**To:** Design
**Subject:** Kick-off, hydraulic scrap grab for crane hooks

Scrapyards and machine shops load tangled scrap and loose swarf with ordinary hook cranes. They need a grab that they can hang on the hook, couple to the crane's oil supply and use all day. We plan to build 60 a year.

**What it must do**
- Size: 300 litre class, counted as volume held when shut. Rated load 900 kg.
- Bite with 8 kN at each tip when nearly shut.
- Open to at least 1.4 m between tips, but stay within 2.0 m overall so that it works between wagon sides.
- Close within 5 s.
- Grip uneven lumps, not only level piles.
- Keep hold of the load if the pump stops or a supply hose bursts.
- Last 1 million bites.

**What it hangs on and connects to**
- A single crane hook to DIN 15401, No. 2.5.
- No more than 1.35 m from the hook's seat to the lowest point at any opening. Headroom over the wagons is short.
- Own mass no more than 500 kg.
- Two oil lines with G 1/2 connections, 220 bar and 40 L/min. The crane's control valve opens both lines to the tank when released. There is no electric supply at the hook.

**Where it works**
- Outdoors, in rain, grit and sharp chips. Scrap will strike every exposed surface.
- Fitters have hand tools and a grease gun. They must be able to grease every pivot and change a cylinder or hose on site.

**How we build**
We are a plate fabrication and machine shop. There will be no casting patterns or forging dies for this product. Welders work from simple fixtures, so pieces should locate one another wherever they can.

## Design

**What the pile and the hook ask**

The rated load is 180 kg a tine, or 1.8 kN. The bite is far harder: 8 kN at each tip, on a long lever. The bite therefore sizes the linkage, and the hook load of about 1,350 kg (13.2 kN) sizes only the suspension. Two abuse cases matter as well: a tine prised open while its oil is locked in, and closing against a return coupler that isn't seated.

**Five tines that settle separately**

A two-jaw bucket rides up on tangled scrap, so I use pointed tines. With four, each shell must be about 740 mm wide at the shoulder to meet its neighbours. With five, about 530 mm is enough. A sixth tine with its cylinder adds an estimated 60 kg, which takes a 450 kg grab over 500 kg.

One central cylinder with links would need fewer hoses, but the first tine to meet a lump would stop all the others. Each tine gets its own cylinder on a shared supply, so each closes until it meets resistance.

**Finding 8 kN at the tip**

The hinges lie on a 228 mm radius. The cylinder's base pin is 47 mm further out and 156 mm higher, and the rod pin is 500 mm from the hinge. A 192 mm stroke turns the tine through 75°. The cylinder's lever about the hinge is 153 mm open and 107 mm shut, so the shut end governs.

A 60 mm bore at 220 bar pushes with 62.2 kN. Shut, that gives 62.2 × 0.107 = 6.6 kNm, or 9.1 kN at the tip 731 mm away. A 50 mm bore gives only 6.3 kN. Pulling to close, with the 35 mm rod taking up part of the piston, gives 6.0 kN. So the cylinder extends to close. Five strokes take 2.7 L, which is 4.1 s at 40 L/min.

The rod is safe from buckling. Taken as a 35 mm bar over the full 612 mm between pins, it carries 400 kN, against 79 kN at the 280 bar relief setting.

**A head made of five channels**

Each cylinder loads the head with a moment about the hinge, 9.5 kNm with the tine open. Two 15 mm cheeks form a channel round each tine, and neighbouring cheeks meet in a V. A 12 mm plate below and a 12 mm flange above tie the ten cheeks together. The base-pin bosses reach inward to the cylinder, so they bend the cheeks as well as load them in their plane; that is why the cheeks are thicker than the plates.

The cap bolts on with five M12 bolts. It carries a fixed ring of 120 mm bore, with 6 mm radii where the hook bears. The ring is welded into an upright web on the cap, with no swivel or shackle, to save headroom.

**Tines that cover their rams**

Each tine is a box 126 mm wide, with 10 mm side plates and 6 mm strips between them. The cylinder works inside the upper part, under a curved back that shields most of the rod from falling scrap. With the tine open, the tip can push with 13 kN. Just past the rod pin, where the box's back is open, the side plates alone see 13 kN × 0.43 m on 2 × 10 × 160²/6 mm³, or 66 MPa.

The shell is 8 mm wear plate of 450 HB, and a 12 mm plate doubles the point, where wear is worst. Four folded wedges brace the shell's wings against the box.

**Pivots that live on grease**

Seals would soon be cut by swarf. I use flanged bronze bushes with a spiral groove, and fresh grease pushes the dirt out. Every pivot has a nipple: sunk in the cylinder base, under the hinge tube, and inside a collar on the rod eye.

Pins are hardened and ground 42CrMo4, 35 mm at hinge and base and 30 mm at the rod eye. With the grooves taken off, bush pressure is about 30 MPa at the eye and just under 50 MPa at the base. An M8 cross bolt through one boss holds each pin, so it can neither turn nor creep out.

**A cylinder from tube and bar**

The barrel is ready-to-hone tube, 70 mm outside. Its base is welded on with a V through the full 5 mm wall. When the piston stalls on the gland, that weld carries 62.2 kN on 1,021 mm², or 61 MPa.

Both ports are under the base, close to the pivot, so the hoses move little. A 10 mm pipe under the barrel takes opening oil to the front. The bore is relieved round the front port so that the piston seals pass its edge untouched.

If the return coupler is unseated, the area ratio raises the rod side to 333 bar. At the relief, where 4.25 mm of wall is left, hoop stress is 33.3 × 61.5/(2 × 4.25) = 241 MPa, below the 355 MPa yield of S355. The pipe saddle's socket leaves only 2.25 mm, or 455 MPa if the saddle carries nothing. Its share must be worked out before release, or the socket made shallower.

**Holding the load without electrics**

The crane's valve drains both lines when released, so the grab must lock its own oil. A counterbalance valve sits on a five-sided distributor in the head. It relieves a prised tine at 280 bar, and with its pilot ratio of 4, about 13 bar in the opening line releases a stalled bite. One valve per cylinder would also cover the short hoses, but it would put five valves among the scrap. So far I have one valve, with the ten DN6 hoses rated at 420 bar, 1.5 times the relief setting. A dropped load is worse than a battered valve, so before release each cylinder must get its own counterbalance valve, with relief and bleed point, fixed directly to its closing port in place of the shared one. The room for it under the cylinder must still be checked, and a pilot line to it from the opening port laid out.

The two DN12 feed hoses, rated at 350 bar, leave through notches in the cap's rim and are clamped behind an upright guard. Valve, seals, hoses, banjos, couplers, nipples and fasteners are bought.

**Sixty a year from plate and bar**

This volume suits laser-cut plate, rolling, folding, turning and welding. The shapes follow from that: tabs set the cheeks and cap pieces, small nibs set the strips in blind holes in the side plates, and bosses have shouldered spigots. The hinge tube, cylinder base and rod eye are bored after welding, so distortion doesn't reach the bushes. The C45 rod is preheated for welding.

**Putting it together, and taking it apart**

The distributor, valve and feed hoses go into the head first. Each cylinder is pinned, and its hoses are bolted on through the open bay. The tine then slides over the rod and takes its hinge and rod pins. The cap follows, its notches passing round the feed hoses, and the hose clamps and couplers come last. To change a cylinder or one of its hoses, the tine comes off first, which is the price of covering the cylinder.

**Check against the brief**

- **300 L held: missed.** The shut shells enclose about 230 L by estimate. Larger shells would add mass and height; a heaped bite may hold more. Before release the shells must grow to hold 300 L, with the cylinders sized again for the longer tines and the mass kept within 500 kg. Grown evenly by 9%, the grab would be about 1.98 m overall and, with plates no thicker, about 535 kg. The head and tines must then be lightened, and the verdicts below on width, height, closing time and mass hold only for the present shells and must be checked again. The model still has the 230 L shells with their present cylinders, and the one shared counterbalance valve.
- **900 kg: met.** A tine's 1.8 kN share, at most 0.23 m inside its hinge, needs 0.4 kNm of the 6.6 available, which leaves 8.5 kN at the tip, nearly five times that share, for the scrap's outward thrust. In the suspension, each of the five M12 bolts takes 2.6 kN, against 25 kN at yield even in class 5.6.
- **8 kN at the tip: to be tested.** The sum gives 9.1 kN just before the piston reaches its stop, which leaves less than 12% for friction in pivots and seals.
- **Opening: met,** 1.6 m between the tips furthest apart (1.4 m asked) and 1.81 m overall (2.0 m allowed).
- **Closing time: met,** 4.1 s of the 5 s allowed, at full flow.
- **Uneven lumps: met** by separate cylinders.
- **Height: met,** 1.19 m of 1.35 m at the worst point, which comes partway through the swing.
- **Mass: met,** 450 kg of 500 kg.
- **Hook and oil connections: met.** The ring's 120 mm bore takes the No. 2.5 hook's 67 mm section, and both couplers have G 1/2 ports.
- **Load holding: missed.** The grab keeps its grip if the pump stops or a hose bursts between the crane and the valve. Until each cylinder has its own valve, a burst in one of the five closing hoses still lets the tines go. Those hoses need inspection, and nobody may stand below.
- **1 million bites: to be tested.** The barrel weld should reach 2 million × (71/61)³, about 3 million. The rod-eye weld, the cheeks beside the base bosses, the barrel's front port and the rod pin need their stresses worked out, then a cycle test.
- **Site service: open.** Hand tools suffice, except that the tine needs a sling or stand, which must be supplied or agreed with the buyer. The unsealed pivots depend on regular greasing.
- **Rain, grit and blows: not shown.** The feed hoses are bare on their outer side and the couplers all round, and both need a cover before release; the rest must be tried in scrap.

Two further points need trying out. Gaps of roughly 6 to 11 mm remain between the shut edges, so fine swarf will leak. The small hoses should bend to no less than 58 mm, against 50 mm allowed, and that must be checked over the full swing, with the cylinders' own valves in place.

design.py (build123d, millimetres) builds the pieces and their assembly, and ends with product, the parts list, where each made piece names the folder of its shop programs. Its other words: bodies: what moves as one, the first standing still; joins: how the copies of a body hold; joints: a tree, each at 0 in the pose drawn; stops: copies that meet at the end of a range; loops: pins that close a linkage; cables: drawn only; order: each copy with the way it comes from, and how far; show: about six seconds of the product at work; stands: false if it is held, hung or bolted down; mounted: what a wall, door or bench holds; digs: goes into the ground; carries: the load of its use; yearly: how many are made in a year; spec: the ratings, loads, sizes and flows of such a product; drives: what moves each axis; tools: tool points with their payload. Part 1 of 2:

FILE: design.py
"""Five-tine hydraulic orange-peel grab of the 300 litre class, hung from a crane hook by a fixed ring."""
import math

from build123d import *


# ---------------------------------------------------------------- linkage
# A bay is the head's channel for one tine: x is the radius, y runs along the pins, z = 0 is the hinge plane.
# A tine's own x, z start at its hinge. A cylinder's own z runs from its base pin along the rod, and +x is its underside.
TINES = 5
PITCH = 360 / TINES
AZIMUTHS = [-54 + PITCH * i for i in range(TINES)]
POSE = [27, 3, 2, 6, 24]
HINGE_HEIGHT = 664  # above the lowest tip
HINGE_R = 228
BASE_PIN = (275, 156)  # in the bay
ROD_PIN = (478, 148)  # in the tine
CYLINDER_IN, STROKE = 420, 192  # between pins
BAR, FLOW = 220, 40  # working pressure
RELIEF_BAR = 280  # at which the holding valve lets a prised tine give way
PAYLOAD, TIP_FORCE = 900, 8000

# ---------------------------------------------------------------- shop allowances
SLOT_PLAY = 0.3  # of a tab or spigot in a laser-cut opening
WELD_GAP = 0.1  # at each edge of a strip between two plates
PIN_PLAY = 0.05
BUSH_PRESS, BUSH_EASE = 0.07, 0.1  # a bush's bore is turned wide, and closes by 0.06 as it is pressed in
WELD_PREP = 3  # chamfer for a weld that is dressed flush beside a bush
LEAD_IN, JIG_POINT = 1, 118  # the point of a twist drill; the machines' carbide drills have 140
PRESS_LEAD = (0.5, 2)  # radial and axial size of the lead-in of a pressed bush

# ---------------------------------------------------------------- head
CHEEK_T, CHEEK_IN = 15, 66
CHEEK_OUT = CHEEK_IN + CHEEK_T
CHEEK_ROOT = CHEEK_OUT / math.tan(math.radians(PITCH / 2))  # where two neighbours meet in a V
HEAD_BOTTOM, HEAD_TOP = -66, 240
CHEEK_CORNERS = [(243, HEAD_BOTTOM, 25), (277, -24, 50), (327, 180, 30), (214, HEAD_TOP, 0)]  # x, z, radius
ACCESS, ACCESS_D = (188, 104), 55
TAB_X, TAB_L, TAB_H, TAB_LEAD = 145, 40, 10, 2  # tabs set the cheeks in the two plates
PLATE_T = 12  # bottom plate, top flange and cap disc
FLANGE_D, FLANGE_OPENING, FLANGE_PLAY = 440, 200, 0.5  # its slots drop over ten tabs at once
BOTTOM_D, BOTTOM_NOTCH = 476, 200
RATING_W, RATING_H, RATING_Z = 130, 70, 155  # a blank rating plate bridges one V at the back
CAP_BOLT_R, CAP_BOLT_HOLE, WASHER_T = 190, 13.5, 2.5
CAP_BOLTS = [a + PITCH / 2 for a in AZIMUTHS]

# ---------------------------------------------------------------- lifting cap
CAP_D = 424
CAP_TOP = HEAD_TOP + 2 * PLATE_T
RING_OD, RING_ID, RING_L, RING_RISE, RING_ROUND = 156, 120, 40, 117, 6
WEB_T, WEB_R, WEB_TAB_X = 15, 88, 50
GUSSET_T, GUSSET_L, GUSSET_H, GUSSET_NOSE, GUSSET_X, GUSSET_SPLAY = 10, 142, 122, 6, 83, 33
GUARD_W, GUARD_H, GUARD_T, GUARD_Y = 160, 102, 10, 180  # GUARD_Y: its back face
FEED_X, FEED_NOTCH, FLANGE_NOTCH_IN = 46, 34, 8  # the feed hoses pass the rim behind the guard
CLAMP_W, CLAMP_H, CLAMP_L, CLAMP_HOLES, CLAMP_RISE = 50, 18, 30, 33, 22  # half of a DIN 3015-1 clamp, group 3
CLAMP_SCREW_D, CLAMP_SQUEEZE = 6, 0.5
FEED_Y = GUARD_Y + CLAMP_H

# ---------------------------------------------------------------- tine
BOX_OUT, SIDE_T = 63, 10
BOX_IN = BOX_OUT - SIDE_T
STRIP_T, STRIP_W = 6, 2 * (BOX_IN - WELD_GAP)
NIB_W, NIB_TIP, NIB_L, NIB_AT = 4, 3, 3, (1 / 4, 3 / 4)  # two nibs on each edge set a strip in the side plates
NIB_HOLE, NIB_HOLE_DEEP = 7.5, 4  # blind, from the inside
ROOT_R, ROOT_RISE, NECK_X, NECK_R = 58, 28, 108, 45
BROW_X, BROW_R, BELLY_SUNK = 166, 110, 2
UPPER_C, UPPER_R, UPPER_SUNK, UPPER_FROM, UPPER_TO = (295, -420), 636, 2, -6, 16  # angles run from upright towards the tip
LOWER_C, LOWER_R, LOWER_SUNK, LOWER_FROM = (243, -156), 422, 7, 53
KNUCKLE_R, KNUCKLE_BLEND = 50, 40
NOTCH_R, NOTCH_DEEP = 44, 35  # for the barrel at one end of the upper back, for the grease gun at the other
BULKHEAD_SLOPE, VENT_D = 20, 10
SHELL_C, SHELL_R, SHELL_T = (282, -297), 340, 8  # SHELL_R: its outside
SIDE_END, SIDE_NOSE = 96, 6  # where the side plates end on the shell, and how high they are there
SHELL_TOP, SHELL_TOP_R = (-11, 126), 15  # angle and half width; from the shoulder down the edges shut to 6 mm from their neighbours'
SHELL_SHOULDER, SHELL_SHOULDER_R = (21, 267), 70
SHELL_EDGE = [(40, 251), (60, 208), (87, 115), (113.5, 6.5)]
TIP_T, TIP_SHOULDER, TIP_LAND = 12, 99, 3  # a wear plate that doubles the point
WEDGE_T, WEDGE_BEND_R = 5, 10
LARGE_WEDGE = dict(angle=21.5, high=72, long=140, half=90)
SMALL_WEDGE = dict(angle=70, high=48, long=104, half=78)

# ---------------------------------------------------------------- pivots
HINGE_D, HINGE_PIN_L, HINGE_LOCK_Y = 35, 254, 98
BASE_PIN_D, ROD_PIN_D, PIN_L, ROD_LOCK_Y, BASE_LOCK_Y = 35, 30, 208, 83, 97
PIN_HOLE_AT = PIN_L / 2 - ROD_LOCK_Y
PIN_CHAMFER, CENTRE_D, LOCK_HOLE = 2, 6, 8.5
ROD_LOCK_TURN, BASE_LOCK_TURN = -64, -11  # lean of the cross bolts
HINGE_BOSS = dict(d=56, long=30, spigot_d=52, spigot=CHEEK_T, bore=HINGE_D, lead=WELD_PREP)
ROD_BOSS = dict(d=52, long=35, spigot_d=48, spigot=12, bore=ROD_PIN_D)
BASE_BOSS = dict(ROD_BOSS, spigot=CHEEK_T + 2, bore=BASE_PIN_D)
LONG_BOSS = dict(BASE_BOSS, spigot=45)
TUBE_D, TUBE_END_D, TUBE_BORE, TUBE_NIPPLE = 60, 56, 43, 175  # hinge tube, greased from below
HINGE_BUSH = dict(bore=HINGE_D, seat=TUBE_BORE, long=45, flange_d=54, flange=2)  # each pivot has 1 mm of side play at each flange
BASE_BORE, EYE_BORE = 41, 34
EYE_BUSH = dict(bore=ROD_PIN_D, seat=EYE_BORE, long=42, flange_d=46, flange=4)  # the pair reaches in under the rod
BASE_BUSH = dict(EYE_BUSH, bore=BASE_PIN_D, seat=BASE_BORE, long=23, flange_d=50)
SPIRAL_W, SPIRAL_DEEP, SPIRAL_LEAD = 2, 0.6, 12  # grease groove in every bush
GREASE_RING_W, GREASE_RING_DEEP, GREASE_RING_IN = 3, 0.8, 7.5  # where it ends, short of the outer face
NIPPLE_D, NIPPLE_THREAD = 6, 5.5  # DIN 71412 A, M6

# ---------------------------------------------------------------- cylinder, drawn in
BARREL_D, BORE, ROD_D = 70, 60, 35
BASE_BACK, BASE_FRONT, BASE_SPIGOT = -31, 42, 56
ROOT_GAP, ROOT_STEP, WELD_BEVEL = 2, 0.7, 2.5  # a V through the barrel's wall; the root run melts the step that sets the gap
BARREL_BACK = BASE_FRONT + ROOT_GAP
BASE_HALF, BASE_FLAT_END = 26, 30
RECESS_D, RECESS_FLOOR = 42, 36  # room for the piston nut
NIPPLE_WELL_D, NIPPLE_WELL_FLOOR = 16, 28  # takes a grease gun's 15 mm coupler
SLIP, EDGE_BREAK = 0.1, 0.3  # play of a spigot in the barrel, and the least chamfer
BARREL_END, BARREL_THREAD_L = 350, 27
FINE_PITCH, THREAD_LEAD = 1.5, 1.2
BARREL_LEAD = (1.2, 4.5)  # lets the seals in
PORT_RELIEF_D, PORT_RELIEF_L, PORT_RELIEF_RAMP = 61.5, 8, 4  # keeps the seals' lips off the port's edge as the piston goes in
WAY_D, WAY_R = 6, 17.5
PORT_TURN, PORT_AT, PORT_SEAT, PORT_FLAT_END = 30, 26, 32, 38  # two radial ports under the base, each on a flat
PORT_THREAD_DEEP, PORT_DRILL_DEEP = 13.5, 16  # G 1/4, ISO 1179-1
BANJO_D, BANJO_H, BANJO_BORE, BANJO_CHAMBER, BANJO_NECK = 22, 18, 13.3, (17, 8), (12, 20)  # for G 1/4 banjo bolts; chamber and neck by diameter and length
PIPE_D, PIPE_WALL, PIPE_SOCKET, PIPE_NUT = 10, 1.5, 24, (19, 15)  # ISO 8434-1, 10 L; its end lies PIPE_SOCKET from each bolt
PISTON_L, PISTON_D, PISTON_BORE = 44, 59.7, 22
NUT_WELL_D, NUT_SEAT = 36, 65  # the lock nut is sunk in the piston
PISTON_FRONT = BASE_SPIGOT + PISTON_L
SEAL_H, SEAL_W, SEAL_GROOVE, SEAL_LAND, SEAL_LIP = 7, 5, 8, 4, 0.6
BAND_T, BAND_L, BAND_GROOVE, BAND_GAP = 1.5, 9.7, 10, 3
GUIDE_D = ROD_D + 0.1  # the rod is ground and hard-chromed f7 bar, used as it is sold
ROD_THREAD_D, ROD_TIP, ROD_RELIEF, ROD_RING_AT, ROD_COPE = 20, 38, (68, 72), 87, 3.5
ROD_LEAD, ROD_BEVEL = (1.5, 4), (4, 8)  # one lets the gland's seals on, the other takes the weld at the eye
ROD_RING, GLAND_RING = (18, 2.5), (55, 3)  # O-rings: bore and cord
ROD_RING_GROOVE, GLAND_RING_GROOVE, BACKUP_L = (18, 3.4), (55.2, 5.3), 1.4  # diameter and width
GLAND_BACK = PISTON_FRONT + STROKE
GLAND_NOSE_D, GLAND_NOSE_L, GLAND_RING_AT = 52, 14, 318
GLAND_FLANGE_D, GLAND_FLANGE_L, GLAND_SNOUT_D, GLAND_FRONT = 67.5, 8, 49.5, 370
ROD_SEAL_AT, WIPER_AT, WIPER_D, WIPER_L, WIPER_MOUTH = 338, 361, 43, 5, 39
NUT_D, NUT_BACK, NUT_FRONT, NUT_HOLE, NUT_RELIEF = 80, 326, 366, 50, 5
SPANNER_R, SPANNER_D, SPANNER_DEEP = 32, 6, 4
SET_SCREW_D, SET_SCREW_PITCH, SET_SCREW_L, SET_SCREW_AT = 5, 0.8, 5, 334
ROD_PORT_AT = GLAND_BACK + 6
SADDLE_TOP, SADDLE_PILOT_D, SADDLE_PILOT_L = PORT_SEAT + BANJO_H, 17, 2
PIPE_R = SADDLE_TOP + BANJO_H / 2
EYE_D, EYE_L = 54, 92
COLLAR_D, COLLAR_BORE, COLLAR_TOP = 28, 20, 39

G14 = dict(d=13.157, pitch=1.337, core=11.8, af=19, stud=11, hexagon=7, ferrule_d=16, socket=28, end=50, hose=13, way=5)  # G 1/4, ISO 1179, DN6
G12 = dict(d=20.955, pitch=1.814, core=19, af=27, stud=14, hexagon=9, nipple=14, grip=11, nut=19, ferrule_d=29, socket=26, end=54, hose=22, way=11)  # G 1/2, ISO 1179, DN12
STAR_R, STAR_H, STAR_ROUND, STAR_PILOT_D, STAR_PILOT_L, STAR_WAY_D = 48, 58, 4, 20, 5, 8  # STAR_R: to each of its five faces
STAR_CLOSE, STAR_OPEN = (0, 31), (-20, 15)  # y and z of the two ports that face each bay
STAR_FEED_X, STAR_FEED_D = 24, 9
STAR_SCREW_R, STAR_SCREWS, STAR_SCREW_D = 38, [AZIMUTHS[i] for i in (0, 2, 4)], 10
VALVE_SIZE, VALVE_TURN, VALVE_SCREW_Y, VALVE_SCREW_D = (80, 56, 40), -PITCH / 4, 20, 8
CARTRIDGE_Y, BLEED_X = -9, 12
STAR_TAP, VALVE_TAP = (STAR_SCREW_D, 8.5, 14, 17), (VALVE_SCREW_D, 6.8, 15.5, 18)  # thread, core, and their depths
LOCK_WASHERS = [(10.7, 16.6), (8.7, 13.5)]  # DIN 25201, M10 and M8
VALVE_RING, VALVE_RING_SEAT = (11, 2), (15.4, 1.5)
HOSE_LOOP, HOSE_LOOP_RISE = (95, 142), 45  # where the slack loops pass in each bay, and how steeply
FEED_RUN, FEED_BEND_R, FEED_BORE = 188, 90, 12  # height at which the feed hoses cross the head
COUPLER_Z, COUPLER_LEANS, COUPLER_L = 480, (0, 15), 112


# ================================================================ geometry
def sin(a):
    return math.sin(math.radians(a))


def cos(a):
    return math.cos(math.radians(a))


def on_arc(centre, r, angle):
    """The point of a circle at an angle from upright, turning towards +x."""
    return (centre[0] + r * sin(angle), centre[1] + r * cos(angle))


def swung(angle, x, y=0):
    """A point turned about z."""
    return (x * cos(angle) - y * sin(angle), x * sin(angle) + y * cos(angle))


def bearing(centre, point):
    return math.degrees(math.atan2(point[0] - centre[0], point[1] - centre[1]))


def corner(a, b, opposite):
    """The angle between the sides a and b of a triangle."""
    return math.degrees(math.acos((a * a + b * b - opposite * opposite) / (2 * a * b)))


def crossing(c1, r1, c2, r2, side):
    """The angle on the first circle at which the second crosses it."""
    return bearing(c1, c2) + side * corner(r1, math.dist(c1, c2), r2)


BASE_FROM_HINGE = (BASE_PIN[0] - HINGE_R, BASE_PIN[1])


def rod_pin(swing):
    return on_arc((HINGE_R, 0), math.hypot(*ROD_PIN), bearing((0, 0), ROD_PIN) + swing)


def extension(swing):
    return math.dist(BASE_PIN, rod_pin(swing)) - CYLINDER_IN


def tilt(swing):
    return bearing(BASE_PIN, rod_pin(swing))


def swing_at(out):
    return bearing((0, 0), BASE_FROM_HINGE) - bearing((0, 0), ROD_PIN) + corner(math.hypot(*BASE_FROM_HINGE), math.hypot(*ROD_PIN), CYLINDER_IN + out)


OPEN, SHUT = swing_at(0), swing_at(STROKE)
PUSH = BAR / 10 * math.pi / 4 * BORE**2
ROD_SPEED = FLOW * 1e6 / 60 / TINES / (math.pi / 4 * BORE**2)

# The belly is the common tangent of the root and the inside of the shell.
BELLY_L = math.sqrt(math.hypot(*SHELL_C) ** 2 - (ROOT_R + SHELL_R - SHELL_T) ** 2)
SHELL_FROM = bearing(SHELL_C, (0, 0)) + math.degrees(math.atan2(BELLY_L, ROOT_R + SHELL_R - SHELL_T))
BELLY_START = on_arc((0, 0), -ROOT_R, SHELL_FROM)
UPPER_BACK_R, LOWER_BACK_R = UPPER_R - UPPER_SUNK, LOWER_R - LOWER_SUNK
LOWER_TO = crossing(LOWER_C, LOWER_BACK_R - STRIP_T, SHELL_C, SHELL_R + WELD_GAP, -1)
TIP_FROM = bearing(SHELL_C, on_arc(LOWER_C, LOWER_BACK_R, LOWER_TO + math.degrees(WELD_GAP / LOWER_BACK_R)))
BULKHEAD_TOP = on_arc(LOWER_C, LOWER_BACK_R - STRIP_T, LOWER_FROM)
# The root plate lies on the hinge tube and runs level to the shell.
ROOT_PLATE_Z = TUBE_D / 2 + WELD_GAP
ROOT_PLATE_L = SHELL_C[0] - math.sqrt((SHELL_R + WELD_GAP) ** 2 - (ROOT_PLATE_Z - SHELL_C[1]) ** 2)


def bulkhead_length():
    """From the end of the lower back, down its slope, to the shell."""
    far, off = math.dist(BULKHEAD_TOP, SHELL_C), 90 - BULKHEAD_SLOPE - bearing(SHELL_C, BULKHEAD_TOP)
    return far * cos(off) - math.sqrt(SHELL_R**2 - (far * sin(off)) ** 2) - WELD_GAP


def unrolled(outside_r, thickness, angle):
    return math.radians(angle) * (outside_r - thickness / 2)


def vertex_near(sketch, point):
    return sketch.vertices().sort_by_distance((*point, 0))[0]


def plate(outline, thickness):
    with BuildPart() as part:
        extrude(outline, amount=thickness, dir=(0, 0, 1))
    return part.part


def turned(profile):
    """A solid of revolution about z from its (radius, z) corners."""
    with BuildPart() as part:
        with BuildSketch(Plane.XZ):
            with BuildLine():
                Polyline(profile, close=True)
            make_face()
        revolve(axis=Axis.Z)
    return part.part


def rolled(flat, outside_r, thickness):
    """A blank that starts at x = 0, rolled upward about y. Its cut edges stay square to the plate."""
    middle = outside_r - thickness / 2

    def wrapped(edge, r):
        points = [edge @ (k / 16) for k in range(17)]
        points = [Vector(r * math.sin(p.X / middle), p.Y, outside_r - r * math.cos(p.X / middle)) for p in points]
        return Edge.make_spline(points, parameters=list(range(17)))

    walls = Shell([Face.make_surface_from_curves(wrapped(e, middle - thickness), wrapped(e, middle + thickness)) for e in flat.edges()])
    box = flat.bounding_box()
    with BuildPart() as part:
        with BuildSketch(Plane((0, 0, outside_r), x_dir=(0, 1, 0), z_dir=(cos(2), 0, -sin(2)))):
            with Locations((0, -middle)):
                Rectangle(box.size.Y + 20, thickness)
        revolve(axis=Axis((0, 0, outside_r), (0, -1, 0)), revolution_arc=math.degrees(box.max.X / middle) + 4)
        blank = min(part.part.solid().split(walls, keep=Keep.ALL), key=lambda s: s.bounding_box().size.Y)
        add(blank, mode=Mode.REPLACE)
    return part.part


def drilled(at, along, d, deep, point=140):
    """What a drill takes out; deep is where its full diameter ends."""
    cone = d / 2 / math.tan(math.radians(point / 2))
    return Plane(at, z_dir=along) * turned([(0, -2), (d / 2, -2), (d / 2, deep), (0, deep + cone)])


def ring_profile(bore, d, low, high, inner=0, outer=0):
    """A ring's corners; inner and outer are the chamfers at both ends."""
    r, R = bore / 2, d / 2
    outside = [(R - outer, low), (R, low + outer), (R, high - outer), (R - outer, high)] if outer else [(R, low), (R, high)]
    inside = [(r + inner, high), (r, high - inner), (r, low + inner), (r + inner, low)] if inner else [(r, high), (r, low)]
    return outside + inside


def groove(d, floor_d, low, width):
    return [(d / 2, low), (floor_d / 2, low), (floor_d / 2, low + width), (d / 2, low + width)]


# ================================================================ head
def cheek_outline():
    left, right = TAB_X - TAB_L / 2, TAB_X + TAB_L / 2
    with BuildSketch() as cheek:
        Polygon((CHEEK_ROOT, HEAD_BOTTOM), *[c[:2] for c in CHEEK_CORNERS], (CHEEK_ROOT, HEAD_TOP), align=None)
        for x, z, r in CHEEK_CORNERS:
            if r:
                fillet(vertex_near(cheek, (x, z)), r)
        Polygon((left, HEAD_BOTTOM - TAB_H), (right, HEAD_BOTTOM - TAB_H), (right, HEAD_TOP + TAB_H), (left, HEAD_TOP + TAB_H), align=None)
        rows = cheek.vertices().group_by(Axis.Y)
        chamfer(rows[0] + rows[-1], TAB_LEAD)
        for at, d in (((HINGE_R, 0), HINGE_BOSS["spigot_d"] + SLOT_PLAY), (BASE_PIN, BASE_BOSS["spigot_d"] + SLOT_PLAY), (ACCESS, ACCESS_D)):
            with Locations(at):
                Circle(d / 2, mode=Mode.SUBTRACT)
    return cheek.sketch


def make_cheek():
    return plate(cheek_outline(), CHEEK_T)


def cheek_slots(play):
    with BuildSketch() as slots:
        with PolarLocations(TAB_X, TINES, AZIMUTHS[0]):
            with GridLocations(0, CHEEK_IN + CHEEK_OUT, 1, 2):
                Rectangle(TAB_L + play, CHEEK_T + play)
    return slots.sketch


def bottom_plate_outline():
    with BuildSketch() as bottom:
        Circle(BOTTOM_D / 2)
        with PolarLocations(BOTTOM_NOTCH, TINES, AZIMUTHS[0]):
            Rectangle(BOTTOM_D, 2 * CHEEK_IN, align=(Align.MIN, Align.CENTER), mode=Mode.SUBTRACT)
        fillet([v for v in bottom.vertices() if math.hypot(v.X, v.Y) < BOTTOM_D / 2 - 1], PLATE_T / 2)
        add(cheek_slots(SLOT_PLAY), mode=Mode.SUBTRACT)
        Circle((STAR_PILOT_D + SLOT_PLAY) / 2, mode=Mode.SUBTRACT)
        with Locations([swung(a, STAR_SCREW_R) for a in STAR_SCREWS]):
            Circle((STAR_SCREW_D + 1) / 2, mode=Mode.SUBTRACT)
    return bottom.sketch


def make_bottom_plate():
    return plate(bottom_plate_outline(), PLATE_T)


def flange_disc(d, notch_y):
    """What the top flange and the cap disc share: the bolt circle and the two hose notches."""
    with BuildSketch() as disc:
        Circle(d / 2)
        with PolarLocations(CAP_BOLT_R, TINES, CAP_BOLTS[0]):
            Circle(CAP_BOLT_HOLE / 2, mode=Mode.SUBTRACT)
        with Locations((-FEED_X, notch_y + FEED_NOTCH), (FEED_X, notch_y + FEED_NOTCH)):
            SlotCenterToCenter(2 * FEED_NOTCH, FEED_NOTCH, rotation=90, mode=Mode.SUBTRACT)
    return disc.sketch


def top_flange_outline():
    with BuildSketch() as flange:
        add(flange_disc(FLANGE_D, FEED_Y - FLANGE_NOTCH_IN))
        Circle(FLANGE_OPENING / 2, mode=Mode.SUBTRACT)
        add(cheek_slots(FLANGE_PLAY), mode=Mode.SUBTRACT)
    return flange.sketch


def make_top_flange():
    return plate(top_flange_outline(), PLATE_T)


def rating_outline():
    with BuildSketch() as rating:
        Rectangle(RATING_W, RATING_H)
    return rating.sketch


def make_rating_plate():
    return plate(rating_outline(), STRIP_T)


# ================================================================ lifting cap
def gusset_foot(sx, sy):
    """Its inner corner touches the web, and its x splays out to the rim."""
    return Pos(sx * GUSSET_X, sy * (WEB_T + GUSSET_T * sin(GUSSET_SPLAY)) / 2) * Rot(0, 0, sy * (90 - sx * GUSSET_SPLAY))


GUSSET_FEET = [gusset_foot(sx, sy) for sy in (-1, 1) for sx in (-1, 1)]


def cap_disc_outline():
    with BuildSketch() as disc:
        add(flange_disc(CAP_D, FEED_Y))
        with Locations([foot * Pos(GUSSET_L / 2, 0) for foot in GUSSET_FEET]):
            Rectangle(TAB_L + SLOT_PLAY, GUSSET_T + SLOT_PLAY, mode=Mode.SUBTRACT)
        with GridLocations(2 * WEB_TAB_X, 0, 2, 1):
            Rectangle(TAB_L + SLOT_PLAY, WEB_T + SLOT_PLAY, mode=Mode.SUBTRACT)
        with Locations((0, GUARD_Y - GUARD_T / 2)):
            Rectangle(TAB_L + SLOT_PLAY, GUARD_T + SLOT_PLAY, mode=Mode.SUBTRACT)
    return disc.sketch


def make_cap_disc():
    return plate(cap_disc_outline(), PLATE_T)


def ring_web_outline():
    with BuildSketch() as web:
        Rectangle(2 * WEB_R, RING_RISE, align=(Align.CENTER, Align.MIN))
        with GridLocations(2 * WEB_TAB_X, 0, 2, 1):
            Rectangle(TAB_L, TAB_H, align=(Align.CENTER, Align.MAX))
        with Locations((0, RING_RISE)):
            Circle(WEB_R)
            Circle((RING_OD + SLOT_PLAY) / 2, mode=Mode.SUBTRACT)
    return web.sketch


def make_ring_web():
    return plate(ring_web_outline(), WEB_T)


def make_lifting_ring():
    """Its bore takes a single crane hook to DIN 15401, up to No. 2.5."""
    with BuildPart() as ring:
        add(turned(ring_profile(RING_ID, RING_OD, -RING_L / 2, RING_L / 2, outer=2 * LEAD_IN)))
        fillet(ring.edges().filter_by(GeomType.CIRCLE).group_by(SortBy.RADIUS)[0], RING_ROUND)
    return ring.part


def gusset_outline():
    with BuildSketch() as gusset:
        Polygon((0, 0), (GUSSET_L, 0), (GUSSET_L, GUSSET_NOSE), (GUSSET_NOSE, GUSSET_H), (0, GUSSET_H), align=None)
        with Locations((GUSSET_L / 2, 0)):
            Rectangle(TAB_L, TAB_H, align=(Align.CENTER, Align.MAX))
        chamfer(gusset.vertices().group_by(Axis.Y)[0], TAB_LEAD)
    return gusset.sketch


def make_cap_gusset():
    return plate(gusset_outline(), GUSSET_T)


CLAMP_SCREWS = [s * FEED_X + k * CLAMP_HOLES / 2 for s in (-1, 1) for k in (-1, 1)]


def guard_outline():
    with BuildSketch() as guard:
        Rectangle(GUARD_W, GUARD_H, align=(Align.CENTER, Align.MIN))
        fillet(guard.vertices().group_by(Axis.Y)[-1], 3)
        Rectangle(TAB_L, TAB_H, align=(Align.CENTER, Align.MAX))
    return guard.sketch


def make_hose_guard():
    with BuildPart() as guard:
        extrude(guard_outline(), amount=GUARD_T)
        with Locations([(x, CLAMP_RISE, GUARD_T) for x in CLAMP_SCREWS]):
            Hole(CLAMP_SCREW_D / 2)
    return guard.part


# ================================================================ tine
def side_plate_outline():
    root_top = on_arc((0, 0), ROOT_R, -ROOT_RISE)
    neck = (NECK_X, root_top[1] + (NECK_X - root_top[0]) * math.tan(math.radians(ROOT_RISE)))
    brow = on_arc(UPPER_C, UPPER_R, math.degrees(math.asin((BROW_X - UPPER_C[0]) / UPPER_R)))
    crest = on_arc(UPPER_C, UPPER_R, crossing(UPPER_C, UPPER_R, LOWER_C, LOWER_R, 1))
    heel = on_arc(SHELL_C, SHELL_R, SIDE_END)
    toe = on_arc(SHELL_C, SHELL_R + SIDE_NOSE, SIDE_END)
    step = [on_arc(SHELL_C, r, SHELL_TOP[0] - math.degrees(WELD_GAP / SHELL_R)) for r in (SHELL_R, SHELL_R - SHELL_T)]  # bears on the shell's top edge
    throat = on_arc(SHELL_C, SHELL_R - SHELL_T, SHELL_FROM)
    with BuildSketch() as side:
        with BuildLine():
            ThreePointArc(BELLY_START, (-ROOT_R, 0), root_top)
            Polyline(root_top, neck, brow)
            RadiusArc(brow, crest, UPPER_R)
            RadiusArc(crest, toe, LOWER_R)
            Line(toe, heel)
            RadiusArc(heel, step[0], -SHELL_R)
            Line(*step)
            RadiusArc(step[1], throat, SHELL_T - SHELL_R)
            Line(throat, BELLY_START)
        make_face()
        fillet(vertex_near(side, neck), NECK_R)
        fillet(vertex_near(side, brow), BROW_R)
        with Locations(ROD_PIN):
            Circle(KNUCKLE_R)
        fillet([v for v in side.vertices() if abs(math.dist((v.X, v.Y), ROD_PIN) - KNUCKLE_R) < 0.01], KNUCKLE_BLEND)
        Circle((TUBE_END_D + SLOT_PLAY) / 2, mode=Mode.SUBTRACT)
        with Locations(ROD_PIN):
            Circle((ROD_BOSS["spigot_d"] + SLOT_PLAY) / 2, mode=Mode.SUBTRACT)
    return side.sketch


def nib_holes():
    """Where the nibs of the five strips lie in a side plate."""
    def on_line(start, length, heading):
        return [on_arc(start, k * length, heading) for k in NIB_AT]

    def on_back(centre, r, start, end):
        return [on_arc(centre, r - half, start + k * (end - start)) for k in NIB_AT]

    half = STRIP_T / 2
    return [*on_back(UPPER_C, UPPER_BACK_R, UPPER_FROM, UPPER_TO), *on_back(LOWER_C, LOWER_BACK_R, LOWER_FROM, LOWER_TO),
            *on_line(on_arc(BELLY_START, BELLY_SUNK + half, SHELL_FROM), BELLY_L - WELD_GAP, SHELL_FROM + 90),
            *on_line(on_arc(BULKHEAD_TOP, half, -BULKHEAD_SLOPE), bulkhead_length(), -BULKHEAD_SLOPE - 90),
            *on_line((0, ROOT_PLATE_Z + half), ROOT_PLATE_L, 90)]


def make_side_plate():
    with BuildPart() as side:
        extrude(side_plate_outline(), amount=SIDE_T, dir=(0, 0, 1))
        for x, y in nib_holes():
            add(drilled((x, y, SIDE_T), (0, 0, -1), NIB_HOLE, NIB_HOLE_DEEP, JIG_POINT), mode=Mode.SUBTRACT)
    return side.part


def make_lock_side_plate():
    """The other hand, which carries the rod pin's lock boss."""
    with BuildPart() as side:
        add(make_side_plate())
        mirror(about=Plane.XY.offset(SIDE_T / 2), mode=Mode.REPLACE)
    return side.part


def strip(length):
    with BuildSketch() as blank:
        Rectangle(length, STRIP_W / 2, align=(Align.MIN, Align.MIN))
        with Locations([(k * length, STRIP_W / 2) for k in NIB_AT]):
            Polygon((-NIB_W / 2, 0), (NIB_W / 2, 0), (NIB_TIP / 2, NIB_L), (-NIB_TIP / 2, NIB_L), align=None)
        mirror(about=Plane.XZ)
    return blank.sketch


def upper_back_flat():
    length = unrolled(UPPER_BACK_R, STRIP_T, UPPER_TO - UPPER_FROM)
    with BuildSketch() as back:
        add(strip(length))
        with Locations((NOTCH_DEEP - NOTCH_R, 0), (length + NOTCH_R - NOTCH_DEEP, 0)):
            Circle(NOTCH_R, mode=Mode.SUBTRACT)
    return back.sketch


def make_upper_back():
    return rolled(upper_back_flat(), UPPER_BACK_R, STRIP_T)


def lower_back_flat():
    return strip(unrolled(LOWER_BACK_R, STRIP_T, LOWER_TO - LOWER_FROM))


def make_lower_back():
    return rolled(lower_back_flat(), LOWER_BACK_R, STRIP_T)


def root_plate_outline():
    return strip(ROOT_PLATE_L)


def make_root_plate():
    return plate(root_plate_outline(), STRIP_T)


def belly_outline():
    return strip(BELLY_L - WELD_GAP)


def make_belly_plate():
    return plate(belly_outline(), STRIP_T)


def bulkhead_outline():
    with BuildSketch() as bulkhead:
        add(strip(bulkhead_length()))
        with Locations((bulkhead_length() - 3 * VENT_D, 0)):
            Circle(VENT_D / 2, mode=Mode.SUBTRACT)
    return bulkhead.sketch


def make_bulkhead():
    return plate(bulkhead_outline(), STRIP_T)


def shell_flat():
    """A shield with a point, and a tongue between the side plates that lines the tine's throat."""
    top, shoulder, *edge = [(unrolled(SHELL_R, SHELL_T, a - SHELL_FROM), half) for a, half in (SHELL_TOP, SHELL_SHOULDER, *SHELL_EDGE)]
    with BuildSketch() as shell:
        with BuildLine():
            Polyline((0, 0), (0, STRIP_W / 2), (top[0], STRIP_W / 2), top, shoulder)
            ThreePointArc(shoulder, edge[0], edge[1])
            ThreePointArc(*edge[1:])
            Polyline(edge[-1], (edge[-1][0], 0), (0, 0))
        make_face()
        fillet(vertex_near(shell, top), SHELL_TOP_R)
        fillet(vertex_near(shell, shoulder), SHELL_SHOULDER_R)
        mirror(about=Plane.XZ)
    return shell.sketch


def make_shell():
    return rolled(shell_flat(), SHELL_R, SHELL_T)


def tip_flat():
    """Its tongue runs up between the side plates to the lower back; its edges leave a land for the weld."""
    heel, shoulder, point = [unrolled(SHELL_R + TIP_T, TIP_T, a - TIP_FROM) for a in (SIDE_END, TIP_SHOULDER, SHELL_EDGE[-1][0])]
    with BuildSketch() as tip:
        Polygon((0, 0), (point, 0), (point, SHELL_EDGE[-1][1] - TIP_LAND), (shoulder, BOX_OUT), (heel, BOX_OUT), (heel, STRIP_W / 2), (0, STRIP_W / 2), align=None)
        mirror(about=Plane.XZ)
    return tip.sketch


def make_tip():
    return rolled(tip_flat(), SHELL_R + TIP_T, TIP_T)


def wedge_layout(high, long, half, **_):
    """A folded stiffener between side plate and shell. In its seat x leaves the side plate, z rises off the shell.
    Gives the plane of its fold (x on the bend's axis, z into the hollow), half the bend, and the corners of one flank."""
    def on_shell(y):
        return math.sqrt(SHELL_R**2 - y * y) - SHELL_R

    peak, apex, foot = Vector(0, 0, high), Vector(long, 0, 0), Vector(0, half, on_shell(half))
    ridge = (apex - peak).normalized()
    across = (foot - peak - ridge * (foot - peak).dot(ridge)).normalized()
    fold = math.degrees(math.acos(across.Y))
    inward = Vector(ridge.Z, 0, -ridge.X)
    setback = WEDGE_BEND_R * math.tan(math.radians(fold))

    def to_shell(out):
        start = peak + across * out
        return ((on_shell(start.Y) - start.Z) / ridge.Z - WELD_GAP, out - setback)

    wide = (foot - peak).dot(across)
    corners = [(-across.X * setback / ridge.X, 0), to_shell(setback), to_shell((setback + wide) / 2), ((foot - peak).dot(ridge), wide - setback)]
    return Plane(peak + inward * (WEDGE_BEND_R / cos(fold)), x_dir=ridge, z_dir=inward), fold, corners


def wedge_flank(size):
    heel, toe, middle, foot = wedge_layout(**size)[2]
    with BuildSketch() as flank:
        with BuildLine():
            Polyline(foot, heel, toe)
            ThreePointArc(toe, middle, foot)
        make_face()
    return flank.sketch


def wedge(size):
    _, fold, (heel, toe, *_) = wedge_layout(**size)
    lying = Plane((0, WEDGE_BEND_R * sin(fold), -WEDGE_BEND_R * cos(fold)), x_dir=(1, 0, 0), z_dir=(0, -sin(fold), cos(fold)))
    with BuildPart() as part:
        extrude(lying * wedge_flank(size), amount=WEDGE_T, dir=-lying.z_dir)
        with BuildSketch(Plane.XZ):
            with Locations((heel[0], -WEDGE_BEND_R)):
                Rectangle(toe[0] - heel[0], WEDGE_T, align=(Align.MIN, Align.MAX))
        revolve(axis=Axis.X, revolution_arc=fold)
        mirror(about=Plane.XZ)
    return part.part


def make_large_wedge():
    return wedge(LARGE_WEDGE)


def make_small_wedge():
    return wedge(SMALL_WEDGE)


# ================================================================ bosses, bushes and pins
def bore_profile(bore, low, high):
    r = bore / 2
    return [(r + LEAD_IN, high), (r, high - LEAD_IN), (r, low + LEAD_IN), (r + LEAD_IN, low)]


def boss_outside(d, long, spigot_d, spigot, lead=LEAD_IN, **_):
    """The shoulder that bears on the plate is z = 0."""
    return [(spigot_d / 2 - lead, -spigot), (spigot_d / 2, lead - spigot), (spigot_d / 2, 0), (d / 2, 0), (d / 2, long - 2 * LEAD_IN), (d / 2 - 2 * LEAD_IN, long)]


def boss(size, lock_at=None):
    with BuildPart() as part:
        add(turned(boss_outside(**size) + bore_profile(size["bore"], -size["spigot"], size["long"])))
        if lock_at:
            with Locations(Plane.YZ * Pos(0, lock_at)):
                Cylinder(LOCK_HOLE / 2, 2 * size["d"], mode=Mode.SUBTRACT)
    return part.part


HINGE_LOCK_AT, ROD_LOCK_AT, BASE_LOCK_AT = HINGE_LOCK_Y - CHEEK_OUT, ROD_LOCK_Y - BOX_OUT, CHEEK_IN - BASE_LOCK_Y


def make_hinge_boss():
    return boss(HINGE_BOSS)


def make_hinge_lock_boss():
    return boss(HINGE_BOSS, HINGE_LOCK_AT)


def make_base_boss():
    return boss(BASE_BOSS)


def make_rod_boss():
    return boss(ROD_BOSS)


def make_rod_lock_boss():
    return boss(ROD_BOSS, ROD_LOCK_AT)


def make_base_lock_boss():
    return boss(LONG_BOSS, BASE_LOCK_AT)


def hinge_tube_outside():
    end = [(TUBE_END_D / 2 - WELD_PREP, -BOX_OUT), (TUBE_END_D / 2, WELD_PREP - BOX_OUT), (TUBE_END_D / 2, -BOX_IN), (TUBE_D / 2, -BOX_IN)]
    return end + [(r, -z) for r, z in reversed(end)]


def greased_tube(outside, bore, half):
    """A tube that takes a bush in each end, with a tapped hole for a nipple between them."""
    with BuildPart() as tube:
        add(turned(outside + bore_profile(bore, -half, half)))
        with Locations(Plane.YZ):
            Cylinder(NIPPLE_D / 2, bore, align=(Align.CENTER, Align.CENTER, Align.MIN), mode=Mode.SUBTRACT)
    return tube.part


def make_hinge_tube():
    return greased_tube(hinge_tube_outside(), TUBE_BORE, BOX_OUT)


def bush_outside(seat, long, flange_d, flange, **_):
    """The flange takes the side thrust; its underside is z = 0."""
    r = (seat + BUSH_PRESS) / 2
    return [(r - PRESS_LEAD[0], -long), (r, PRESS_LEAD[1] - long), (r, 0), (flange_d / 2, 0), (flange_d / 2, flange - LEAD_IN / 2), (flange_d / 2 - LEAD_IN / 2, flange)]


def spiral(size):
    """Where the grease groove ends, and how many turns bring it there from outside the inner end."""
    end = size["flange"] - GREASE_RING_IN
    return end, math.ceil((end + size["long"] + SPIRAL_W) / SPIRAL_LEAD)


def bush(size):
    """A spiral groove leads the grease from the inner end through the loaded side, into a ring groove that keeps dirt out."""
    bore, (end, turns) = size["bore"] + BUSH_EASE, spiral(size)
    with BuildPart() as one_turn:
        with BuildLine() as path:
            Helix(SPIRAL_LEAD, SPIRAL_LEAD, bore / 2)
        with BuildSketch(Plane.XZ):
            with Locations((bore / 2, 0)):
                Rectangle(2 * SPIRAL_DEEP, SPIRAL_W)
        sweep(path=path.wire(), is_frenet=True)
    inside = bore_profile(bore, -size["long"], size["flange"])
    ring = groove(bore, bore + 2 * GREASE_RING_DEEP, end - GREASE_RING_W / 2, GREASE_RING_W)
    with BuildPart() as part:
        add(turned(bush_outside(**size) + inside[:2] + ring[::-1] + inside[2:]))
        for k in range(turns):
            with Locations((0, 0, end - (k + 1) * SPIRAL_LEAD)):
                add(one_turn.part, mode=Mode.SUBTRACT)
    return part.part


def make_hinge_bush():
    return bush(HINGE_BUSH)


def make_base_bush():
    return bush(BASE_BUSH)


def make_eye_bush():
    return bush(EYE_BUSH)


def pin(d, length, hole_at):
    """Its locked end is z = 0. The centre holes stay in it."""
    r, centre = (d - PIN_PLAY) / 2, CENTRE_D / 2 / math.tan(math.radians(30))
    end = [(0, centre), (CENTRE_D / 2, 0), (r - PIN_CHAMFER, 0), (r, PIN_CHAMFER)]
    with BuildPart() as part:
        add(turned(end + [(x, length - z) for x, z in reversed(end)]))
        with Locations(Plane.YZ * Pos(0, hole_at)):
            Cylinder(LOCK_HOLE / 2, 2 * d, mode=Mode.SUBTRACT)
    return part.part


HINGE_HOLE_AT = HINGE_PIN_L / 2 - HINGE_LOCK_Y


def make_hinge_pin():
    return pin(HINGE_D, HINGE_PIN_L, HINGE_HOLE_AT)


def make_base_pin():
    return pin(BASE_PIN_D, PIN_L, PIN_HOLE_AT)


def make_rod_pin():
    return pin(ROD_PIN_D, PIN_L, PIN_HOLE_AT)


# ================================================================ cylinder
def base_outside():
    R, step, r = BARREL_D / 2, BORE / 2 + ROOT_STEP, (BORE - SLIP) / 2
    return [(R - 3, BASE_BACK), (R, BASE_BACK + 3), (R, BASE_FRONT - WELD_BEVEL), (step, BASE_FRONT), (step, BARREL_BACK), (r, BARREL_BACK), (r, BASE_SPIGOT - LEAD_IN), (r - LEAD_IN, BASE_SPIGOT)]


def make_cylinder_base():
    """The port on +y opens behind the piston. That on -y is blind: its bolt joins the opening hose to the transfer pipe."""
    with BuildPart() as base:
        add(turned([(0, BASE_BACK), *base_outside(), (RECESS_D / 2, BASE_SPIGOT), (RECESS_D / 2, RECESS_FLOOR), (0, RECESS_FLOOR)]))
        with Locations((0, -BASE_HALF - BARREL_D / 2, BASE_FLAT_END), (0, BASE_HALF + BARREL_D / 2, BASE_FLAT_END)):  # flats for the bushes
            Box(BARREL_D, BARREL_D, BARREL_D, align=(Align.CENTER, Align.CENTER, Align.MAX), mode=Mode.SUBTRACT)
        with Locations([Rot(0, 0, turn) * Pos(PORT_SEAT, 0, PORT_FLAT_END) for turn in (-PORT_TURN, PORT_TURN)]):  # flats for the banjos
            Box(BARREL_D, BARREL_D, BARREL_D, align=(Align.MIN, Align.CENTER, Align.MAX), mode=Mode.SUBTRACT)
        add(Plane.XZ * turned([(0, BASE_HALF), *bore_profile(BASE_BORE, -BASE_HALF, BASE_HALF), (0, -BASE_HALF)]), mode=Mode.SUBTRACT)
        with Locations(Plane((-NIPPLE_WELL_FLOOR, 0, 0), z_dir=(-1, 0, 0))):  # the grease nipple is sunk
            Cylinder(NIPPLE_WELL_D / 2, BARREL_D, align=(Align.CENTER, Align.CENTER, Align.MIN), mode=Mode.SUBTRACT)
            Cylinder(NIPPLE_D / 2, NIPPLE_WELL_FLOOR, align=(Align.CENTER, Align.CENTER, Align.MAX), mode=Mode.SUBTRACT)
        for turn in (-PORT_TURN, PORT_TURN):
            add(port((*swung(turn, PORT_SEAT), PORT_AT), (*swung(turn, -1), 0)), mode=Mode.SUBTRACT)
        add(drilled((*swung(PORT_TURN, WAY_R), RECESS_FLOOR), (0, 0, -1), WAY_D, RECESS_FLOOR - PORT_AT, JIG_POINT), mode=Mode.SUBTRACT)
    return base.part


def tapped(at, along, d, core, thread_deep, drill_deep):
    cone = core / 2 / math.tan(math.radians(70))
    return Plane(at, z_dir=along) * turned([(0, -2), (d / 2, -2), (d / 2, thread_deep), (core / 2, thread_deep), (core / 2, drill_deep), (0, drill_deep + cone)])


def port(at, along):
    return tapped(at, along, G14["d"], G14["core"], PORT_THREAD_DEEP, PORT_DRILL_DEEP)


def port_relief():
    """A hollow in the bore round the rod-side port, from its front end."""
    r, wide, half = BORE / 2, PORT_RELIEF_D / 2, PORT_RELIEF_L / 2
    return [(r, ROD_PORT_AT + half + PORT_RELIEF_RAMP), (wide, ROD_PORT_AT + half), (wide, ROD_PORT_AT - half), (r, ROD_PORT_AT - half - PORT_RELIEF_RAMP)]


def barrel_profile():
    R, r = BARREL_D / 2, BORE / 2
    return [(r + ROOT_STEP, BARREL_BACK), (R, BARREL_BACK + WELD_BEVEL), (R, BARREL_END - THREAD_LEAD), (R - THREAD_LEAD, BARREL_END),
            (r + BARREL_LEAD[0], BARREL_END), (r, BARREL_END - BARREL_LEAD[1]), *port_relief(), (r, BARREL_BACK + EDGE_BREAK), (r + EDGE_BREAK, BARREL_BACK)]


def make_barrel():
    """Honed once its saddle is on; its mouth has an M70 x 1.5 thread for the gland nut. The rod-side port lies on +x."""
    with BuildPart() as barrel:
        add(turned(barrel_profile()))
        with Locations(Plane.YZ * Pos(0, ROD_PORT_AT, BARREL_D / 2)):
            CounterBoreHole(WAY_D / 2, (SADDLE_PILOT_D + SLIP) / 2, SADDLE_PILOT_L, BARREL_D / 2)
    return barrel.part


def saddle_outside():
    R, r, seat = BANJO_D / 2, SADDLE_PILOT_D / 2, BARREL_D / 2
    foot = seat - SADDLE_PILOT_L
    return [(r - EDGE_BREAK, foot), (r, foot + EDGE_BREAK), (r, seat), (R, seat), (R, SADDLE_TOP - EDGE_BREAK), (R - EDGE_BREAK, SADDLE_TOP)]


def make_pipe_saddle():
    """A G 1/4 boss whose pilot sits in the barrel's port. z = 0 is the barrel's axis."""
    with BuildPart() as saddle:
        add(turned([(0, BARREL_D / 2 - SADDLE_PILOT_L), *saddle_outside(), (0, SADDLE_TOP)]))
        with Locations((0, 0, SADDLE_TOP)):
            CounterBoreHole(G14["core"] / 2, G14["d"] / 2, PORT_THREAD_DEEP)
    return saddle.part


PIPE_FROM, PIPE_TO = PORT_AT + PIPE_SOCKET, ROD_PORT_AT - PIPE_SOCKET


def make_transfer_pipe():
    return turned(ring_profile(PIPE_D - 2 * PIPE_WALL, PIPE_D, 0, PIPE_TO - PIPE_FROM))


ROD_END = CYLINDER_IN - EYE_D / 2 + ROD_COPE


def rod_outside():
    t, s, r = ROD_THREAD_D / 2, (PISTON_BORE - PIN_PLAY) / 2, ROD_D / 2
    return [(t - THREAD_LEAD, ROD_TIP), (t, ROD_TIP + THREAD_LEAD), *groove(2 * t, ROD_THREAD_D - 2 * THREAD_LEAD, ROD_RELIEF[0], ROD_RELIEF[1] - ROD_RELIEF[0]), (s, ROD_RELIEF[1] + 3),
            *groove(2 * s, ROD_RING_GROOVE[0], ROD_RING_AT, ROD_RING_GROOVE[1]), (s, PISTON_FRONT), (r - ROD_LEAD[0], PISTON_FRONT), (r, PISTON_FRONT + ROD_LEAD[1]),
            (r, ROD_END - ROD_BEVEL[1]), (r - ROD_BEVEL[0], ROD_END)]


def make_rod():
    """M20 x 1.5 for the piston nut; the far end is bevelled for its weld, and coped to bear on the eye."""
    with BuildPart() as rod:
        add(turned([(0, ROD_TIP), *rod_outside(), (0, ROD_END)]))
        fillet(rod.edges().filter_by(GeomType.CIRCLE).filter_by_position(Axis.Z, PISTON_FRONT, PISTON_FRONT).sort_by(SortBy.RADIUS)[0], LEAD_IN / 2)
        with Locations(Plane.XZ * Pos(0, CYLINDER_IN)):
            Cylinder(EYE_D / 2, EYE_L, mode=Mode.SUBTRACT)
    return rod.part


def rod_eye_outside():
    return ring_profile(EYE_BORE, EYE_D, -EYE_L / 2, EYE_L / 2, outer=LEAD_IN)[:4]


def make_rod_eye():
    return greased_tube(rod_eye_outside(), EYE_BORE, EYE_L / 2)


COLLAR_FOOT = math.sqrt((EYE_D / 2) ** 2 - (COLLAR_D / 2) ** 2)


def make_nipple_collar():
    """Shields the rod eye's grease nipple from the scrap. z = 0 is the eye's axis."""
    with BuildPart() as collar:
        add(turned(ring_profile(COLLAR_BORE, COLLAR_D, 0, COLLAR_TOP)))
        with Locations(Plane.XZ):
            Cylinder(EYE_D / 2, EYE_L, mode=Mode.SUBTRACT)
    return collar.part


BAND_AT = BASE_SPIGOT + (PISTON_L - BAND_GROOVE) / 2
PISTON_GROOVES = [(BORE - 2 * SEAL_W, BASE_SPIGOT + SEAL_LAND, SEAL_GROOVE), (BORE - 2 * BAND_T, BAND_AT, BAND_GROOVE), (BORE - 2 * SEAL_W, PISTON_FRONT - SEAL_LAND - SEAL_GROOVE, SEAL_GROOVE)]


def make_piston():
    body = ring_profile(PISTON_BORE, PISTON_D, BASE_SPIGOT, PISTON_FRONT, LEAD_IN, LEAD_IN)
    well = [(PISTON_BORE / 2, NUT_SEAT), (NUT_WELL_D / 2, NUT_SEAT), (NUT_WELL_D / 2, BASE_SPIGOT)]
    return turned(body[:2] + [p for g in PISTON_GROOVES for p in groove(PISTON_D, *g)] + body[2:6] + well)


GLAND_GROOVES = [(ROD_D + 2 * SEAL_W, ROD_SEAL_AT, SEAL_GROOVE), (WIPER_D, WIPER_AT, WIPER_L)]
GLAND_SHOULDER = BARREL_END + GLAND_FLANGE_L


def gland_outside():
    n, r, f, s = GLAND_NOSE_D / 2, (BORE - SLIP) / 2, GLAND_FLANGE_D / 2, GLAND_SNOUT_D / 2
    land = GLAND_BACK + GLAND_NOSE_L
    return [(n - LEAD_IN, GLAND_BACK), (n, GLAND_BACK + LEAD_IN), (n, land), (r - LEAD_IN, land), (r, land + 3 * LEAD_IN), *groove(2 * r, GLAND_RING_GROOVE[0], GLAND_RING_AT, GLAND_RING_GROOVE[1]),
            (r, BARREL_END), (f, BARREL_END), (f, GLAND_SHOULDER), (s, GLAND_SHOULDER), (s, GLAND_FRONT - LEAD_IN), (s - LEAD_IN, GLAND_FRONT)]


def make_gland():
    """Its iron bore guides the rod. Oil reaches the piston round its nose, which is also the stop of the stroke."""
    seal, wiper = [groove(GUIDE_D, *g) for g in GLAND_GROOVES]
    inside = [(GUIDE_D / 2 + LEAD_IN, GLAND_BACK), (GUIDE_D / 2, GLAND_BACK + LEAD_IN), *seal, *wiper[:3], (WIPER_MOUTH / 2, WIPER_AT + WIPER_L), (WIPER_MOUTH / 2, GLAND_FRONT)]
    return turned(gland_outside() + inside[::-1])

def gland_nut_outside():
    R = NUT_D / 2
    return [(R - LEAD_IN, NUT_BACK), (R, NUT_BACK + LEAD_IN), (R, NUT_FRONT - 3), (R - 3, NUT_FRONT)]


def make_gland_nut():
    """M70 x 1.5, with two holes for a face spanner and one for the set screw that locks it."""
    r, relief = BARREL_D / 2, GLAND_SHOULDER - NUT_RELIEF
    with BuildPart() as nut:
        add(turned(gland_nut_outside() + [(NUT_HOLE / 2, NUT_FRONT), (NUT_HOLE / 2, GLAND_SHOULDER), (r + 0.25, GLAND_SHOULDER), (r + 0.25, relief), (r, relief), (r, NUT_BACK + 0.5), (r + 0.5, NUT_BACK)]))
        for y in (-SPANNER_R, SPANNER_R):
            add(drilled((0, y, NUT_FRONT), (0, 0, -1), SPANNER_D, SPANNER_DEEP, JIG_POINT), mode=Mode.SUBTRACT)
        add(drilled((NUT_D / 2, 0, SET_SCREW_AT), (-1, 0, 0), SET_SCREW_D, 2 * SET_SCREW_L), mode=Mode.SUBTRACT)
    return nut.part


# ================================================================ distributor
STAR_PORTS = [(a, y, z) for a in AZIMUTHS for y, z in (STAR_CLOSE, STAR_OPEN)]
STAR_FEEDS = [(-STAR_FEED_X, STAR_CLOSE[1]), (STAR_FEED_X, STAR_OPEN[1])]


def star_way_deep(y):
    """To where a port's drilling runs into its neighbour's."""
    return STAR_R - y * math.tan(math.radians(PITCH / 2)) if y else STAR_R - 1


def distributor_outline():
    with BuildSketch() as star:
        RegularPolygon(STAR_R, TINES, major_radius=False, rotation=AZIMUTHS[0] + PITCH / 2)
        fillet(star.vertices(), STAR_ROUND)
    return star.sketch


def make_distributor():
    """One face looks down each bay. The upper five drillings meet as a star, the lower five as a ring; the valve on top feeds both."""
    with BuildPart() as star:
        extrude(distributor_outline(), amount=STAR_H)
        add(turned([(0, 0), (0, -STAR_PILOT_L), (STAR_PILOT_D / 2 - LEAD_IN, -STAR_PILOT_L), (STAR_PILOT_D / 2, LEAD_IN - STAR_PILOT_L), (STAR_PILOT_D / 2, 0)]))
        for a, y, z in STAR_PORTS:
            mouth, inward = (*swung(a, STAR_R, y), z), (*swung(a, -1), 0)
            add(port(mouth, inward), mode=Mode.SUBTRACT)
            add(drilled(mouth, inward, STAR_WAY_D, star_way_deep(y), JIG_POINT), mode=Mode.SUBTRACT)
        for x, z in STAR_FEEDS:
            add(drilled((*swung(VALVE_TURN, x), STAR_H), (0, 0, -1), STAR_FEED_D, STAR_H - z), mode=Mode.SUBTRACT)
        for a in STAR_SCREWS:
            add(tapped((*swung(a, STAR_SCREW_R), 0), (0, 0, 1), *STAR_TAP), mode=Mode.SUBTRACT)
        for y in (-VALVE_SCREW_Y, VALVE_SCREW_Y):
            add(tapped((*swung(VALVE_TURN, 0, y), STAR_H), (0, 0, -1), *VALVE_TAP), mode=Mode.SUBTRACT)
    return star.part


# ================================================================ bought parts
def hexagon(af, low, high):
    """A hexagon with its corners turned off."""
    with BuildPart() as part:
        with BuildSketch(Plane.XY.offset(low)):
            RegularPolygon(af / 2, 6, major_radius=False)
        extrude(amount=high - low)
        add(turned([(0, low), (af / 2 - 0.2, low), (af * 0.6, low + af / 15), (af * 0.6, high - af / 15), (af / 2 - 0.2, high), (0, high)]), mode=Mode.INTERSECT)
    return part.part


def shank(d, length):
    return turned([(0, 0), (d / 2, 0), (d / 2, 0.6 - length), (d / 2 - 0.6, -length), (0, -length)])


def hex_bolt(d, length, af, head):
    with BuildPart() as bolt:
        add(hexagon(af, 0, head))
        add(shank(d, length))
    return bolt.part


def cap_screw(d, length, head_d, key):
    with BuildPart() as screw:
        add(turned([(0, 0), (head_d / 2, 0), (head_d / 2, 0.9 * d), (head_d / 2 - 0.1 * d, d), (0, d)]))
        add(shank(d, length))
        with BuildSketch(Plane.XY.offset(d)):
            RegularPolygon(key / 2, 6, major_radius=False)
        extrude(amount=-0.55 * d, mode=Mode.SUBTRACT)
    return screw.part


def make_set_screw():
    with BuildPart() as screw:
        add(shank(SET_SCREW_D, SET_SCREW_L))
        with BuildSketch():
            RegularPolygon(SET_SCREW_D / 4, 6, major_radius=False)
        extrude(amount=-2, mode=Mode.SUBTRACT)
    return screw.part


def hex_nut(d, af, high, insert=0):
    with BuildPart() as nut:
        add(hexagon(af, 0, high))
        if insert:
            add(turned([(0, high), (0.47 * af, high), (0.47 * af, high + insert / 2), (0.4 * af, high + insert), (0, high + insert)]))
        Cylinder(d / 2, 4 * high, mode=Mode.SUBTRACT)
    return nut.part


def o_ring(bore, cord):
    with BuildPart() as ring:
        Torus((bore + cord) / 2, cord / 2)
    return ring.part


def u_cup(bore):
    """Its heel is z = 0 and its lips open to +z; they are drawn a little into the faces that they press on."""
    r, R, m = bore / 2, bore / 2 + SEAL_W, (bore + SEAL_W) / 2
    return turned([(m, 0.55 * SEAL_H), (m - 1, SEAL_H), (r + 0.4, SEAL_H), (r - SEAL_LIP, 0.82 * SEAL_H), (r + 0.2, 0.4 * SEAL_H), (r + 0.2, 0),
                   (R - 0.2, 0), (R - 0.2, 0.4 * SEAL_H), (R + SEAL_LIP, 0.82 * SEAL_H), (R - 0.4, SEAL_H), (m + 1, SEAL_H)])


def make_wiper():
    r, top = ROD_D / 2, GLAND_FRONT - WIPER_AT + 1
    return turned([(r + 0.5, 0), (WIPER_D / 2, 0), (WIPER_D / 2, WIPER_L), (WIPER_MOUTH / 2, WIPER_L), (WIPER_MOUTH / 2, top - 2), (r + 0.5, top), (r - SEAL_LIP, top), (r + 0.5, WIPER_L)])


def make_wear_band():
    with BuildPart() as band:
        add(turned(ring_profile(BORE - 2 * BAND_T, BORE - 0.04, 0, BAND_L)))
        Box(BORE, BAND_GAP, 3 * BAND_L, align=(Align.MIN, Align.CENTER, Align.CENTER), mode=Mode.SUBTRACT)
    return band.part


def make_grease_nipple():
    with BuildPart() as nipple:
        add(shank(NIPPLE_D, NIPPLE_THREAD))
        add(hexagon(7, 0, 3))
        add(turned([(0, 3), (3, 3), (2.45, 4.4), (2.45, 5.8), (3.25, 6.8), (3.25, 7.9), (1.6, 10.5), (0, 10.5)]))
        with Locations((0, 0, 3)):
            Cylinder(1.25, 3 + NIPPLE_THREAD, align=(Align.CENTER, Align.CENTER, Align.MAX), mode=Mode.SUBTRACT)
    return nipple.part


def adapter(g):
    """A stud with a soft seal under its hexagon (ISO 1179-2), and a 60 degree cone nipple for a hose."""
    with BuildPart() as part:
        add(hexagon(g["af"], 0, g["hexagon"]))
        add(shank(g["d"], g["stud"]))
        add(Plane.XY.offset(g["hexagon"]).rotated((180, 0, 0)) * shank(g["d"], g["nipple"]))
        Cylinder(g["way"] / 2, 100, mode=Mode.SUBTRACT)
    return part.part


OUTLET = Location(Plane((0, 0, BANJO_H / 2), z_dir=(1, 0, 0)))  # of a banjo
